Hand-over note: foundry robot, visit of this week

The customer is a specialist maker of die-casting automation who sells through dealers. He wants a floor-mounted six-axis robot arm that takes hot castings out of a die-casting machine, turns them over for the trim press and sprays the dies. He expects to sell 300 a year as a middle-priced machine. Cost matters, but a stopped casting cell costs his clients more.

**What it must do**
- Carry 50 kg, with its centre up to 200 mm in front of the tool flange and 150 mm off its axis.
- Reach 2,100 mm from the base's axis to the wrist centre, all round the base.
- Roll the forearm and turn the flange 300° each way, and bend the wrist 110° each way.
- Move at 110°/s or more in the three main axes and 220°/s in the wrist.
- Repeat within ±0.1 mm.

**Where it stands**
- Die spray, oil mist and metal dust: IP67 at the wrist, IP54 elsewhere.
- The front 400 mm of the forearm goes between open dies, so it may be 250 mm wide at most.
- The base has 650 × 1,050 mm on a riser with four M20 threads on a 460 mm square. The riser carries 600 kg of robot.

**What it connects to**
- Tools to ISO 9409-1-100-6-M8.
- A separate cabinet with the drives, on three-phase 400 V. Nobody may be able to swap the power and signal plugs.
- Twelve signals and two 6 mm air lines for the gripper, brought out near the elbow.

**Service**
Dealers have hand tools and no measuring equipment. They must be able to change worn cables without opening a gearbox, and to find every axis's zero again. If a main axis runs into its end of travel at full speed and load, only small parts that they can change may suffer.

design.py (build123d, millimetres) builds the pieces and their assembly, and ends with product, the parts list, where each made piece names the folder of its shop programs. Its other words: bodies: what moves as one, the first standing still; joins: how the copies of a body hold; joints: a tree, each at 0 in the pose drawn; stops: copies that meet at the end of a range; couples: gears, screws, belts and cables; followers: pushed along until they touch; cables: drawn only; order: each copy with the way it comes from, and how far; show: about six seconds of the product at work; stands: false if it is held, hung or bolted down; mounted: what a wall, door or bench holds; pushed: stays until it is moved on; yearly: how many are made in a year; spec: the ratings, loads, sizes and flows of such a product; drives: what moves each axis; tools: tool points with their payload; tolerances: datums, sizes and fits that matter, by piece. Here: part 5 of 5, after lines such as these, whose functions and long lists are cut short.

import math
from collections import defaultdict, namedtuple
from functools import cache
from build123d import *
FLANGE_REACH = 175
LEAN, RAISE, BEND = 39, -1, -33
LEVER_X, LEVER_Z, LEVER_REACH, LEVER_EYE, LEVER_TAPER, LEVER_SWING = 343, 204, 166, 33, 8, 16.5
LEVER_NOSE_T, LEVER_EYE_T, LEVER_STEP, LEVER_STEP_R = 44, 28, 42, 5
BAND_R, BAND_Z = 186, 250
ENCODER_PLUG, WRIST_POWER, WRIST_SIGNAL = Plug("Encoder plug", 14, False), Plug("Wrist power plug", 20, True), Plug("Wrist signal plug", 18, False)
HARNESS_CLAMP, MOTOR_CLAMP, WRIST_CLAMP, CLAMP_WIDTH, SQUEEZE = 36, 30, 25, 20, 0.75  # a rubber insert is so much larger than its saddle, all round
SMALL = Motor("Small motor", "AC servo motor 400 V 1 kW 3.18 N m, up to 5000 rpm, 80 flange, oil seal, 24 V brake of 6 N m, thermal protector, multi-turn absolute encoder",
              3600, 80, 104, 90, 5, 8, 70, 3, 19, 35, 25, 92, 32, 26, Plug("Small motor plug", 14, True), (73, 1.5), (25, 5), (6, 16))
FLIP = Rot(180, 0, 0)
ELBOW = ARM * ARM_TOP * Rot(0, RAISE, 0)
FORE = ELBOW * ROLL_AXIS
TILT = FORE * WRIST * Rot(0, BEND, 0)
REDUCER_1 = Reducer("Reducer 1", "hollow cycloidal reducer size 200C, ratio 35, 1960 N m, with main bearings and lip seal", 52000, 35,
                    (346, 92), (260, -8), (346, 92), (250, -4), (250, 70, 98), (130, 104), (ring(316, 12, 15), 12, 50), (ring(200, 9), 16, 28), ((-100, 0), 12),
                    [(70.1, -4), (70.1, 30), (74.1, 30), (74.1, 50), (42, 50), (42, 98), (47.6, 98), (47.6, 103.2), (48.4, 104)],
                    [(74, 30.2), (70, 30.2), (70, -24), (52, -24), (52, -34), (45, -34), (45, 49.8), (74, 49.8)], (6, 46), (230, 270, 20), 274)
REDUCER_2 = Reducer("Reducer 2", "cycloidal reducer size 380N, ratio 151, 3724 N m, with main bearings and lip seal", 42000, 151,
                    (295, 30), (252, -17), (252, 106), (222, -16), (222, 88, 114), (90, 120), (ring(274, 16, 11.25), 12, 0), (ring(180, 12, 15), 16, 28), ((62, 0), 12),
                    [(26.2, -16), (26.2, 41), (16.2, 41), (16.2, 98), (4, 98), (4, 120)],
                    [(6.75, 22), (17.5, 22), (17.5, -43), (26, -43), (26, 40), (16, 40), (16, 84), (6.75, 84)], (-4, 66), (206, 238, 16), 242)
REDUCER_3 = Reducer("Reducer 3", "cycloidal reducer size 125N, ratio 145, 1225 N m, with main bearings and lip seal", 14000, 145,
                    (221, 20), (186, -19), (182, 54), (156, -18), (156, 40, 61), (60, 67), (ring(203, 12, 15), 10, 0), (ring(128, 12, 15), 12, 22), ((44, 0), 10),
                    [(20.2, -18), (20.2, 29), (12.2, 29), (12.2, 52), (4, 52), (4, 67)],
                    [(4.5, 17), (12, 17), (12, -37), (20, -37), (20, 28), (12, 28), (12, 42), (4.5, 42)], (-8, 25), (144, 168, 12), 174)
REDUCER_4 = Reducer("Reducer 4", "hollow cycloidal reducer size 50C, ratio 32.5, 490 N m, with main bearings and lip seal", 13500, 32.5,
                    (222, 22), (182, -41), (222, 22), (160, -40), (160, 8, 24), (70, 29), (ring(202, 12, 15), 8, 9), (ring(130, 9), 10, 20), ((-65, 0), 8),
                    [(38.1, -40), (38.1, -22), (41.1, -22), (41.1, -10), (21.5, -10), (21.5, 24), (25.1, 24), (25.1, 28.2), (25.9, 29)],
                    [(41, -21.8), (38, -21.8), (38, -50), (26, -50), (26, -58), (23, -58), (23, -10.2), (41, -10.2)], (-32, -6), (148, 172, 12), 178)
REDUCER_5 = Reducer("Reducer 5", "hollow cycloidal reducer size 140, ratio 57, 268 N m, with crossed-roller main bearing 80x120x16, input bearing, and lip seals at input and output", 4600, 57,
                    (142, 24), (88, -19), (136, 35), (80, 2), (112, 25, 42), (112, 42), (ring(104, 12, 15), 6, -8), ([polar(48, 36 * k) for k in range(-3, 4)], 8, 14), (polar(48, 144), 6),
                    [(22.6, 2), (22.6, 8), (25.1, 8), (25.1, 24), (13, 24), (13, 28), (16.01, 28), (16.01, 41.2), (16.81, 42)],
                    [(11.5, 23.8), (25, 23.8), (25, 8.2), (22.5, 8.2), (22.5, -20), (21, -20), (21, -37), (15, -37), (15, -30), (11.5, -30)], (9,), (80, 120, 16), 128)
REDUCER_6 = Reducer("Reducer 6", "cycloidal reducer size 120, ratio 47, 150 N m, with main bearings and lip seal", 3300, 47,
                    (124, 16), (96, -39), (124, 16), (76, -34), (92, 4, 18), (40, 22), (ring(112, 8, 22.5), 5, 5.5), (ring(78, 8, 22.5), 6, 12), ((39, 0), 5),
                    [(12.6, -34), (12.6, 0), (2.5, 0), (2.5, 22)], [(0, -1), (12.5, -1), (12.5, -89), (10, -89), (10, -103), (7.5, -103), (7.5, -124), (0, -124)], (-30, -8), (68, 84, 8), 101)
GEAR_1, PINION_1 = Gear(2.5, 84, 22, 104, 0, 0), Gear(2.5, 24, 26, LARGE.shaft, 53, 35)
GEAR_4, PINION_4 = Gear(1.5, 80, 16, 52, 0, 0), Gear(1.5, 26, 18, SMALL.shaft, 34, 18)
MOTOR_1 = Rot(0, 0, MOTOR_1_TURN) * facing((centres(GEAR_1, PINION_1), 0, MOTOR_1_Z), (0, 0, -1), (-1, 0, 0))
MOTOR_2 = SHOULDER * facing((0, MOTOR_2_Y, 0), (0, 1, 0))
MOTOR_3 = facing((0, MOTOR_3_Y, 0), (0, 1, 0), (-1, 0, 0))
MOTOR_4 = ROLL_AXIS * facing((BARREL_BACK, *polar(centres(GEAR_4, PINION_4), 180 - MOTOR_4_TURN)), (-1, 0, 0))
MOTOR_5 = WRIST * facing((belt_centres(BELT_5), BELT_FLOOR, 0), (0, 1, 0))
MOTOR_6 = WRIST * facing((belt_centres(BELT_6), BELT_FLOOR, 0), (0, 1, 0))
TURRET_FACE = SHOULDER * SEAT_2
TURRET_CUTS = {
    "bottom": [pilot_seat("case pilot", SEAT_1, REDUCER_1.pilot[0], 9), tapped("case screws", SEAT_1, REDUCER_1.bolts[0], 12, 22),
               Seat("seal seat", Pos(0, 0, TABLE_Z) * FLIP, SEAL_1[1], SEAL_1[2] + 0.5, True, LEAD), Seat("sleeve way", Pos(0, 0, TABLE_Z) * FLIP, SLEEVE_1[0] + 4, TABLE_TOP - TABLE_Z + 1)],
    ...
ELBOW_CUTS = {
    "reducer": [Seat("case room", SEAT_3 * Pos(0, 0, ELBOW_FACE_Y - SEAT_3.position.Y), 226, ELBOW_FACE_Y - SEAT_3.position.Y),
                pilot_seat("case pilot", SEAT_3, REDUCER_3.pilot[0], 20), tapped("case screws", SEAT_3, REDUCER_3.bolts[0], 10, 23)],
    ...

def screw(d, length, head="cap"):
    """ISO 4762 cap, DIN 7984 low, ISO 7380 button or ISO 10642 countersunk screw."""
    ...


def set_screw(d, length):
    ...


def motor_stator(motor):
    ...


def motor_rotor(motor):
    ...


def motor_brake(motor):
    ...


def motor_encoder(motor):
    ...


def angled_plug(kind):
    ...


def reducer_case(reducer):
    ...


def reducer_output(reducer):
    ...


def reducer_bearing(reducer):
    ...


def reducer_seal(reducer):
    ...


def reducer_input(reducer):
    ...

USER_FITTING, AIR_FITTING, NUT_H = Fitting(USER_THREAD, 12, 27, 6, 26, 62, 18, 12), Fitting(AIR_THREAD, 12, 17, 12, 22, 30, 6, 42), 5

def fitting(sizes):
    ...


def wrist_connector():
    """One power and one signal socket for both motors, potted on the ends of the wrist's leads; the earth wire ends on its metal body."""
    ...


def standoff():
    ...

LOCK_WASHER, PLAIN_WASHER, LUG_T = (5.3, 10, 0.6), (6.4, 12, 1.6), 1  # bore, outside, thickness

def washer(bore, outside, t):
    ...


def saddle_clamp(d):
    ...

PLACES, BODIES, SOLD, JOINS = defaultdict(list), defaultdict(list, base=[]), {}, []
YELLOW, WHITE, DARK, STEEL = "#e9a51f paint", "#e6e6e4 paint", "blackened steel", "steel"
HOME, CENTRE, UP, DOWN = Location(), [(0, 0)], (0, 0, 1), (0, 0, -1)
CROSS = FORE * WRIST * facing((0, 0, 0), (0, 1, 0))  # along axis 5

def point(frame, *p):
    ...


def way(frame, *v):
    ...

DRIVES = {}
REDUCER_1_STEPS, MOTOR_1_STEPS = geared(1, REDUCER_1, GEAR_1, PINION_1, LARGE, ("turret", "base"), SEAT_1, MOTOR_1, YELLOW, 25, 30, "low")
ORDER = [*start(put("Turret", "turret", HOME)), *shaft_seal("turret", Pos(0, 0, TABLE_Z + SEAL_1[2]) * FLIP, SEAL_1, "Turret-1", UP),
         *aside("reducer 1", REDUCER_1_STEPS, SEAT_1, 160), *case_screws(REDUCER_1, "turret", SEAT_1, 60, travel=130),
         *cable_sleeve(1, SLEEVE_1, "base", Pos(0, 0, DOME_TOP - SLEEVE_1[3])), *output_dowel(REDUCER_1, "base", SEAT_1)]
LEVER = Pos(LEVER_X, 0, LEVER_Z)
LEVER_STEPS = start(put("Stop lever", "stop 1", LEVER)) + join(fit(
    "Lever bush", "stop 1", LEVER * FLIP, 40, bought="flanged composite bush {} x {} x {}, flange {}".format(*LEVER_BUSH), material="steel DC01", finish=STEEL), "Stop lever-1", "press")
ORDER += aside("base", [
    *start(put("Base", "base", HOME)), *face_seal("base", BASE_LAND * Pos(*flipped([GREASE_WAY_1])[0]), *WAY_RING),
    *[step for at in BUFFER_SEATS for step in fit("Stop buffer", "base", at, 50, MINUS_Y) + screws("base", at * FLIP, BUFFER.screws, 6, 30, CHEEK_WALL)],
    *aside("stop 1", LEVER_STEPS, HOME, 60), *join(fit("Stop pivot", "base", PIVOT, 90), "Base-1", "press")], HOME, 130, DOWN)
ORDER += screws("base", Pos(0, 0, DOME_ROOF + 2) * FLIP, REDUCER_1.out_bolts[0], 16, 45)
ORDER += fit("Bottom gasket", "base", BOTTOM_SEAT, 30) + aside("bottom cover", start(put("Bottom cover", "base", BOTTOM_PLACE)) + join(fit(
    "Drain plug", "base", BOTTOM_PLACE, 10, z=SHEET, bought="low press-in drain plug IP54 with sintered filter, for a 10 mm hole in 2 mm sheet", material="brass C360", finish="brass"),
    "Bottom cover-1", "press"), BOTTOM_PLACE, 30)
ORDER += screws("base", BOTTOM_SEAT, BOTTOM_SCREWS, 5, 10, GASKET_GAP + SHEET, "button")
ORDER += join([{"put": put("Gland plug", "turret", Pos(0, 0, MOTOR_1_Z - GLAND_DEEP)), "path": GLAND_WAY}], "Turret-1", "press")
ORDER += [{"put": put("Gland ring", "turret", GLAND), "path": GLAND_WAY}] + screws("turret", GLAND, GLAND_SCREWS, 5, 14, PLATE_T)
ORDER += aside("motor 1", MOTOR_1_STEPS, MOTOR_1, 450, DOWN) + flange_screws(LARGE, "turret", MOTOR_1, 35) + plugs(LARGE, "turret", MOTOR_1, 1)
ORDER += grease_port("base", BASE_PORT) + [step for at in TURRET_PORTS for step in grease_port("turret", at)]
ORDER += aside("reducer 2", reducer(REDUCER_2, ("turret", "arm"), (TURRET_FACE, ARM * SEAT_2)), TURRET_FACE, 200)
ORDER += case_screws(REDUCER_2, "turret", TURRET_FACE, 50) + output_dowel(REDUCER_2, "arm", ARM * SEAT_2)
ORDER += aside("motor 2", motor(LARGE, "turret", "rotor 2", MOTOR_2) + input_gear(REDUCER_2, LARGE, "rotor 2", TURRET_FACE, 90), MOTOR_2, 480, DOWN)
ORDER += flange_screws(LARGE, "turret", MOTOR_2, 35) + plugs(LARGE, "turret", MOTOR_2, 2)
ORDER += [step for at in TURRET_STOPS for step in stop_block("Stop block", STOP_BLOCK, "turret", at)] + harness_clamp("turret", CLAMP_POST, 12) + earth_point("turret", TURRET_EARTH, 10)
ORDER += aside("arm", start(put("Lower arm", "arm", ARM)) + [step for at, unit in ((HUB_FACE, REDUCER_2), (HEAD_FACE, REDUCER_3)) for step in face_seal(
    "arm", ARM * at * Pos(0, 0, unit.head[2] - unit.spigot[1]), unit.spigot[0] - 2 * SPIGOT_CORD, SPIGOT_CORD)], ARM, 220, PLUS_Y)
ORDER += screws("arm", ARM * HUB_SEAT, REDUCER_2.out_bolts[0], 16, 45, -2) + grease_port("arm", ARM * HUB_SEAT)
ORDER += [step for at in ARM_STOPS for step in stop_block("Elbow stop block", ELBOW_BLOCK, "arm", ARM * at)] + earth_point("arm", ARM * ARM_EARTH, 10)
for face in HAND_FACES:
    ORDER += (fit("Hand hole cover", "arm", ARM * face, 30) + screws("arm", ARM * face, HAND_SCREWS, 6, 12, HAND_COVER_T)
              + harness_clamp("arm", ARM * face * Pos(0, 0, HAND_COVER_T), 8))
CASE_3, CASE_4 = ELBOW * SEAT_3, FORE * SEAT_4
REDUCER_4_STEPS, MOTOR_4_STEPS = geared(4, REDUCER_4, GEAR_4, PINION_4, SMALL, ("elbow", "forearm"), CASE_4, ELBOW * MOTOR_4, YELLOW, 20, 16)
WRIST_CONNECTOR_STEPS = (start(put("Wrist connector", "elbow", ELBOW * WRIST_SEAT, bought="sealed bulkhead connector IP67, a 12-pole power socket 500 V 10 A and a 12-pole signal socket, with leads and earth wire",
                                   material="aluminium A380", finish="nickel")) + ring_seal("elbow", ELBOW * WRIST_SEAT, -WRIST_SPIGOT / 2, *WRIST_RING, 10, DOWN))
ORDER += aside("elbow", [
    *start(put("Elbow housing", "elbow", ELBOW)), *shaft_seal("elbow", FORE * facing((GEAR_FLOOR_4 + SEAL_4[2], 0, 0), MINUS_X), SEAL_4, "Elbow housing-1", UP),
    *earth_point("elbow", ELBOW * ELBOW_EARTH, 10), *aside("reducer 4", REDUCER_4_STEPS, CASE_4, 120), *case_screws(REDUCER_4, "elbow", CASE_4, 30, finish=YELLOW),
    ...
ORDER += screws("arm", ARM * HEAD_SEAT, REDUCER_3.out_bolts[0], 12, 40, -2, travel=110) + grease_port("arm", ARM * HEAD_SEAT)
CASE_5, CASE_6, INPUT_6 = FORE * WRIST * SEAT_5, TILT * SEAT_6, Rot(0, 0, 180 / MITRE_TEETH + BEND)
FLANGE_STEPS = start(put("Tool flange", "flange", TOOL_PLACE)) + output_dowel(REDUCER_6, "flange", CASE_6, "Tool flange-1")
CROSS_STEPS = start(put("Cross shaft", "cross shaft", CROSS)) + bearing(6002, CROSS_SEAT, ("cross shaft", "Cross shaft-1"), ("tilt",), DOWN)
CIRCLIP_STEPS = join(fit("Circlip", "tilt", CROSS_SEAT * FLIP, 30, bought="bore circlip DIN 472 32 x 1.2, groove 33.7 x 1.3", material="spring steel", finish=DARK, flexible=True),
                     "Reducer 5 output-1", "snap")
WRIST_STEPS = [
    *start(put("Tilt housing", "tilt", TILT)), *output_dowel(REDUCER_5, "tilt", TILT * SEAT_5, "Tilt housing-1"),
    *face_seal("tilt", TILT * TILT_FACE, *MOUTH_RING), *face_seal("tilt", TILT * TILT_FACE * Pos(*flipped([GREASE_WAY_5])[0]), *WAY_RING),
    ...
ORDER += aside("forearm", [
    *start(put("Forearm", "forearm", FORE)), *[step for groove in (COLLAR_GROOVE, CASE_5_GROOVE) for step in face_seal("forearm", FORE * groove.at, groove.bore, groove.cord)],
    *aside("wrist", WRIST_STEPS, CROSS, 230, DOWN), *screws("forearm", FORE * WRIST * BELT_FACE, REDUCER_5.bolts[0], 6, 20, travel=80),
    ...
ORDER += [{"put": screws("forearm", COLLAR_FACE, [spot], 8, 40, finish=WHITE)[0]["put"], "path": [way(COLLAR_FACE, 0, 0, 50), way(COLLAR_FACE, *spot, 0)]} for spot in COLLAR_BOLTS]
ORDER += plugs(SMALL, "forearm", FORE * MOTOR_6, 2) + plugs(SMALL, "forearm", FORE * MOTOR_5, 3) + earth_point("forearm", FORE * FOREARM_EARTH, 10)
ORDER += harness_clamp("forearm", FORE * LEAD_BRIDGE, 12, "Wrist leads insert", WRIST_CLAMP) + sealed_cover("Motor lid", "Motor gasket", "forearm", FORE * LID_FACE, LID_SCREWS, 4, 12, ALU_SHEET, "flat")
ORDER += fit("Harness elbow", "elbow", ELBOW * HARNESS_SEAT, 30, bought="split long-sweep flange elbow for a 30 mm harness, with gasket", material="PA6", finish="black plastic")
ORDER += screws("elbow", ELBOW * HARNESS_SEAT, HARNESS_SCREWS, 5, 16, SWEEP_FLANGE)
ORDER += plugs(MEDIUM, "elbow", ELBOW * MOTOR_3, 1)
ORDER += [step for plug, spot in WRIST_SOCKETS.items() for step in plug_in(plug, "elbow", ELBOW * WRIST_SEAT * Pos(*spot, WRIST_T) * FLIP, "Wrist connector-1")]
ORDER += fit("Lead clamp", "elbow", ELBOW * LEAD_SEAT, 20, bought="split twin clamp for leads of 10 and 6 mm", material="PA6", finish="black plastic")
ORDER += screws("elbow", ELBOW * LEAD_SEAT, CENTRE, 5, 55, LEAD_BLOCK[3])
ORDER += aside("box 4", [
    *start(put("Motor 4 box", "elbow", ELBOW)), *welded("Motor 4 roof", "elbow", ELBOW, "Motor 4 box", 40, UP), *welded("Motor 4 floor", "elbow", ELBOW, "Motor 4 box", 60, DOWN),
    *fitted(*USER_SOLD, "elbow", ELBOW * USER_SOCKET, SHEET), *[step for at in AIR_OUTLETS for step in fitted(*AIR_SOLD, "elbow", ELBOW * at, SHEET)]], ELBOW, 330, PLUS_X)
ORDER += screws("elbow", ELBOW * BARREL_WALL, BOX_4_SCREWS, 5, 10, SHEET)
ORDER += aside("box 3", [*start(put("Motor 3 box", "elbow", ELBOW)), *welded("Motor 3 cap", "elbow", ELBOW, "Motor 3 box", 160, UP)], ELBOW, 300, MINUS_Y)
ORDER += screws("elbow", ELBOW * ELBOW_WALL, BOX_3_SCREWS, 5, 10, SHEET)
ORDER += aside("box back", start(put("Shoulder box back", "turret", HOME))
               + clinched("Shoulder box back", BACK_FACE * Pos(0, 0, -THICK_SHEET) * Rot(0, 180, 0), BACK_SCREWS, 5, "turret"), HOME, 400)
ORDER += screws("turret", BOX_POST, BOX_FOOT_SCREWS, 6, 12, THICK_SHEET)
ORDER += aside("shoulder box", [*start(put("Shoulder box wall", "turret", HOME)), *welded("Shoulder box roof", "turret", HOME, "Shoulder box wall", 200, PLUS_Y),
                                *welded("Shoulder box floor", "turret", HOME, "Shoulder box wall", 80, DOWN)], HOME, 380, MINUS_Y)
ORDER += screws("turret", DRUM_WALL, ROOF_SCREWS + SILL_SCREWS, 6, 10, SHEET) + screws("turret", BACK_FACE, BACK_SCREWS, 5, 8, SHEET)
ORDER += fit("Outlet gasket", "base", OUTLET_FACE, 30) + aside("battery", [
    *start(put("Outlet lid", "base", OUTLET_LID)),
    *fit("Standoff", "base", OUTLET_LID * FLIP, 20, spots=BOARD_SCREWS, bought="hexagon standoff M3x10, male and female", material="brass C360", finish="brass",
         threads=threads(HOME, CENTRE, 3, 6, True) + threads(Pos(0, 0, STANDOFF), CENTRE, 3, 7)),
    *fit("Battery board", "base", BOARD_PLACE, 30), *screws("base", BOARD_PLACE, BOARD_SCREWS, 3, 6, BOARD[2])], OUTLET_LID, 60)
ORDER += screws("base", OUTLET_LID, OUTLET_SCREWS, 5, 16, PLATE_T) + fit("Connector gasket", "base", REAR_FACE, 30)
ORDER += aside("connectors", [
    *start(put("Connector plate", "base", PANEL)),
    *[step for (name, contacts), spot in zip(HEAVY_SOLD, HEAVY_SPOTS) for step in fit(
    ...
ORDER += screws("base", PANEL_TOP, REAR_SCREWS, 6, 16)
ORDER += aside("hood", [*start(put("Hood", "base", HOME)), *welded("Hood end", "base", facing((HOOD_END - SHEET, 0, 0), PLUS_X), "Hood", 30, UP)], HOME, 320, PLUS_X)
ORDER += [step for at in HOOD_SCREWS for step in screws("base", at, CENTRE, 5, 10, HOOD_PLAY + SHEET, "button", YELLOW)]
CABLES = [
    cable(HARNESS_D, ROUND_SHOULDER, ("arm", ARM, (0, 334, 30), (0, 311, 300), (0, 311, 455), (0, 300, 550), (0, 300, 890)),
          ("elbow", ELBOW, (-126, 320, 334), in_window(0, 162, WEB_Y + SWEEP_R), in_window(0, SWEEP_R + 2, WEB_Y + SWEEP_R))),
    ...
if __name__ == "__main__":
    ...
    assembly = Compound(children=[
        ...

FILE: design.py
        *[at * reducer_output(REDUCER_5) for at in PLACES["Reducer 5 output"]],  # Reducer 5 output
        *[at * reducer_case(REDUCER_6) for at in PLACES["Reducer 6 case"]],  # Reducer 6 case
        *[at * reducer_input(REDUCER_6) for at in PLACES["Reducer 6 input"]],  # Reducer 6 input
        *[at * reducer_seal(REDUCER_6) for at in PLACES["Reducer 6 lip seal"]],  # Reducer 6 lip seal
        *[at * reducer_bearing(REDUCER_6) for at in PLACES["Reducer 6 main bearing"]],  # Reducer 6 main bearing
        *[at * reducer_output(REDUCER_6) for at in PLACES["Reducer 6 output"]],  # Reducer 6 output
        *[at * saddle_clamp(WRIST_CLAMP) for at in PLACES["Saddle clamp 25"]],  # Saddle clamp 25
        *[at * saddle_clamp(MOTOR_CLAMP) for at in PLACES["Saddle clamp 30"]],  # Saddle clamp 30
        *[at * saddle_clamp(HARNESS_CLAMP) for at in PLACES["Saddle clamp 36"]],  # Saddle clamp 36
        *[at * motor_brake(SMALL) for at in PLACES["Small motor brake"]],  # Small motor brake
        *[at * motor_encoder(SMALL) for at in PLACES["Small motor encoder"]],  # Small motor encoder
        *[at * angled_plug(SMALL.plug) for at in PLACES["Small motor plug"]],  # Small motor plug
        *[at * motor_rotor(SMALL) for at in PLACES["Small motor rotor"]],  # Small motor rotor
        *[at * motor_stator(SMALL) for at in PLACES["Small motor stator"]],  # Small motor stator
        *[at * standoff() for at in PLACES["Standoff"]],  # Standoff
        *[at * fitting(USER_FITTING) for at in PLACES["User socket"]],  # User socket
        *[at * washer(*PLAIN_WASHER) for at in PLACES["Washer M6"]],  # Washer M6
        *[at * wrist_connector() for at in PLACES["Wrist connector"]],  # Wrist connector
        *[at * angled_plug(WRIST_POWER) for at in PLACES["Wrist power plug"]],  # Wrist power plug
        *[at * angled_plug(WRIST_SIGNAL) for at in PLACES["Wrist signal plug"]],  # Wrist signal plug
        *[at * screw(5, 10, "button") for at in PLACES["Button screw M5x10"]],  # Button screw M5x10
        *[at * screw(4, 12, "flat") for at in PLACES["Countersunk screw M4x12"]],  # Countersunk screw M4x12
        *[at * screw(12, 30, "low") for at in PLACES["Low screw M12x30"]],  # Low screw M12x30
        *[at * screw(3, 6) for at in PLACES["Screw M3x6"]],  # Screw M3x6
        *[at * screw(4, 8) for at in PLACES["Screw M4x8"]],  # Screw M4x8
        *[at * screw(4, 16) for at in PLACES["Screw M4x16"]],  # Screw M4x16
        *[at * screw(5, 8) for at in PLACES["Screw M5x8"]],  # Screw M5x8
        *[at * screw(5, 10) for at in PLACES["Screw M5x10"]],  # Screw M5x10
        *[at * screw(5, 12) for at in PLACES["Screw M5x12"]],  # Screw M5x12
        *[at * screw(5, 14) for at in PLACES["Screw M5x14"]],  # Screw M5x14
        *[at * screw(5, 16) for at in PLACES["Screw M5x16"]],  # Screw M5x16
        *[at * screw(5, 20) for at in PLACES["Screw M5x20"]],  # Screw M5x20
        *[at * screw(5, 55) for at in PLACES["Screw M5x55"]],  # Screw M5x55
        *[at * screw(6, 10) for at in PLACES["Screw M6x10"]],  # Screw M6x10
        *[at * screw(6, 12) for at in PLACES["Screw M6x12"]],  # Screw M6x12
        *[at * screw(6, 16) for at in PLACES["Screw M6x16"]],  # Screw M6x16
        *[at * screw(6, 20) for at in PLACES["Screw M6x20"]],  # Screw M6x20
        *[at * screw(6, 30) for at in PLACES["Screw M6x30"]],  # Screw M6x30

        *[at * screw(8, 25) for at in PLACES["Screw M8x25"]],  # Screw M8x25
        *[at * screw(8, 30) for at in PLACES["Screw M8x30"]],  # Screw M8x30
        *[at * screw(8, 40) for at in PLACES["Screw M8x40"]],  # Screw M8x40
        *[at * screw(8, 45) for at in PLACES["Screw M8x45"]],  # Screw M8x45
        *[at * screw(10, 30) for at in PLACES["Screw M10x30"]],  # Screw M10x30
        *[at * screw(10, 40) for at in PLACES["Screw M10x40"]],  # Screw M10x40
        *[at * screw(12, 35) for at in PLACES["Screw M12x35"]],  # Screw M12x35
        *[at * screw(12, 40) for at in PLACES["Screw M12x40"]],  # Screw M12x40
        *[at * screw(12, 50) for at in PLACES["Screw M12x50"]],  # Screw M12x50
        *[at * screw(12, 60) for at in PLACES["Screw M12x60"]],  # Screw M12x60
        *[at * screw(12, 90) for at in PLACES["Screw M12x90"]],  # Screw M12x90
        *[at * screw(16, 45) for at in PLACES["Screw M16x45"]],  # Screw M16x45
        *[at * set_screw(4, 5) for at in PLACES["Set screw M4x5"]],  # Set screw M4x5
        *[at * set_screw(5, 5) for at in PLACES["Set screw M5x5"]],  # Set screw M5x5
    ])

DUCTILE, A356, DC01, GEAR_STEEL = "ductile iron", "aluminium A356", "steel DC01", "case-hardening steel 16MnCr5"
MADE = [(DUCTILE, YELLOW, "Base, Turret, Lower arm"), (A356, YELLOW, "Elbow housing"), (A356, WHITE, "Forearm, Tilt housing"),
        (DC01, YELLOW, "Hood, Hood end, Bottom cover, Shoulder box wall, Shoulder box roof, Shoulder box floor, Shoulder box back, Motor 3 box, Motor 3 cap, Motor 4 box, Motor 4 roof, Motor 4 floor"),
        ("mild steel S235", YELLOW, "Hand hole cover, Outlet lid"), ("alloy steel 42CrMo4", YELLOW, "Stop lever, Stop pivot"), ("PA6", "white plastic", "Sleeve liner 1, Sleeve liner 4"),
        ("mild steel S235", "zinc steel", "Connector plate, Gland ring"), (DC01, "zinc steel", "Harness bracket"), ("aluminium 5052-H32", WHITE, "Belt cover, Motor lid"),
        ("rubber NBR", "black rubber", "Connector gasket, Outlet gasket, Bottom gasket, Belt gasket, Motor gasket, Gland plug, Jacket insert, Harness insert, Motor leads insert, Wrist leads insert"),
        (GEAR_STEEL, STEEL, "Centre gear 1, Pinion 1, Centre gear 4, Pinion 4"),
        ("steel C45", STEEL, "Cable sleeve 1, Cable sleeve 4, Cross shaft"), ("steel C45", "dark grey steel", "Roll flange, Tool flange"),
        ("aluminium 6061-T6", "aluminium", "Motor plate, Bearing bridge, Bearing retainer"), ("aluminium 1050-H14", YELLOW, "Stop buffer, Stop block, Elbow stop block"), ("FR4", "green plastic", "Battery board")]


def hinge(name, on, moves, at, limits=None):
    return {"name": name, "type": "hinge", "on": on, "moves": moves, "at": point(at, 0, 0, 0), "axis": way(at, *UP), **({"range": limits} if limits else {})}


def spin(on, moves, at):
    return hinge(moves, on, moves, at)


def reduction(follows, drive, unit, sense):
    return {"follows": follows, "drive": drive, "ratio": sense * unit.ratio, "between": [f"{unit.name} input-1", f"{unit.name} output-1"], "unit": True}


def case_limits(cuts):
    """The pilots that take a reducer's case are held to H7."""
    return {"features": [{"at": point(cut.at, 0, 0, -cut.depth / 2), "d": cut.d, "size": "H7"} for cut in sum(cuts.values(), []) if cut.name == "case pilot"]}


product = {
    "name": "Six-axis foundry robot, 50 kg, 2100 mm",
    "yearly": 300,
    "pieces": {**{name: {"folder": name.lower().replace(" ", "_"), "material": material, "finish": finish} for material, finish, names in MADE for name in names.split(", ")}, **SOLD},
    "bodies": dict(BODIES),
    "joins": JOINS,
    # The controller sets the ranges, and axes 1 to 3 have stops 1 to 3 degrees beyond them. Below -76 degrees of axis 3 the belt cover could meet the turret, so the lower stop ends above that even with its block crushed.
    "joints": [
        hinge("j1", "base", "turret", Pos(0, 0, BAND_Z), [-180, 180]), hinge("j2", "turret", "arm", TURRET_FACE, [-135 - LEAN, 90 - LEAN]),
        hinge("j3", "arm", "elbow", CASE_3, [-68 - RAISE, 185 - RAISE]), hinge("j4", "elbow", "forearm", CASE_4, [-360, 360]),
        hinge("j5", "forearm", "tilt", CROSS, [-125 - BEND, 125 - BEND]), hinge("j6", "tilt", "flange", CASE_6, [-360, 360]),
        spin("turret", "gear 1", Pos(0, 0, BAND_Z)), spin("turret", "rotor 1", MOTOR_1 * FLIP), spin("turret", "rotor 2", MOTOR_2), spin("elbow", "rotor 3", ELBOW * MOTOR_3),
        spin("elbow", "gear 4", CASE_4), spin("elbow", "rotor 4", ELBOW * MOTOR_4), spin("forearm", "input 5", CROSS), spin("forearm", "rotor 5", FORE * MOTOR_5),
        spin("tilt", "input 6", CASE_6), spin("tilt", "cross shaft", CROSS), spin("forearm", "rotor 6", FORE * MOTOR_6),
        hinge("stop 1", "base", "stop 1", LEVER * Pos(0, 0, LEVER_EYE_T / 2), [-LEVER_SWING, LEVER_SWING])],
    "stops": [{"joint": "stop 1", "at": at, "between": ["Stop lever-1", f"Stop buffer-{k}"]} for k, at in ((1, -LEVER_SWING), (2, LEVER_SWING))],
    "followers": [{"joint": "stop 1", "between": ["Stop lever-1", "Turret-1"], "pushed": True}],  # the dog takes it along from 171 degrees on
    "couples": [
        reduction("gear 1", "j1", REDUCER_1, 1), {"follows": "rotor 1", "drive": "gear 1", "ratio": -GEAR_1.teeth / PINION_1.teeth, "between": ["Pinion 1-1", "Centre gear 1-1"]},
        reduction("rotor 2", "j2", REDUCER_2, 1), reduction("rotor 3", "j3", REDUCER_3, -1),
        reduction("gear 4", "j4", REDUCER_4, -1), {"follows": "rotor 4", "drive": "gear 4", "ratio": -GEAR_4.teeth / PINION_4.teeth, "between": ["Pinion 4-1", "Centre gear 4-1"]},
        reduction("input 5", "j5", REDUCER_5, -1), {"follows": "rotor 5", "drive": "input 5", "between": ["Pulley 5 motor-1", "Pulley 5 wheel-1"], "belt": "Belt 5-1"},
        reduction("input 6", "j6", REDUCER_6, 1), {"follows": "cross shaft", "drive": "input 6", "ratio": -1, "between": ["Mitre gear-2", "Mitre gear-1"]},
        {"follows": "rotor 6", "drive": "cross shaft", "between": ["Pulley 6 motor-1", "Pulley 6 wheel-1"], "belt": "Belt 6-1"}],
    # Each rated torque is the lesser of the reducer's and of what the motor gives through the gearing at 80 % efficiency.
    "drives": [{"joint": f"j{axis}", "by": DRIVES[f"rotor {axis}"], "rated": rated, "peak": peak, "speed": speed, "brake": True, **({"with": "j5"} if axis == 6 else {})}
               for axis, (rated, peak, speed) in enumerate([(1960, 4900, 160), (3380, 8400, 130), (1225, 3060, 160), (254, 760, 250), (225, 670, 250), (150, 375, 360)], 1)],
    "tools": [{"on": "Tool flange-1", "at": point(TILT, -FLANGE_REACH, 0, 0), "payload_kg": 50}],
    "tolerances": {"Turret": case_limits(TURRET_CUTS), "Elbow housing": case_limits(ELBOW_CUTS)},
    "cables": CABLES,
    "order": ORDER,
    "show": [{"move": {"j1": 30, "j2": -70, "j3": -5, "j5": -25, "j6": 45}, "seconds": 1.4}, {"move": {"j2": -35, "j3": 10, "j5": -60}, "seconds": 0.8},
             {"move": {"j1": -150, "j4": 90, "j6": -180}, "seconds": 1.6}, {"move": {"j2": -65, "j3": 0, "j4": 180, "j5": 85, "j6": 180}, "seconds": 1.2},
             {"move": {"j1": 0, "j2": 0, "j3": 0, "j4": 0, "j5": 0, "j6": 0}, "seconds": 1.6}],
    "stands": False,
    "mounted": ["Base-1"],  # by four M20 bolts and two pins, which belong to the floor
    "spec": {"grams": 527000, "volts": 400, "mates": [["Tool flange-1", "PCD 100"]]},
}
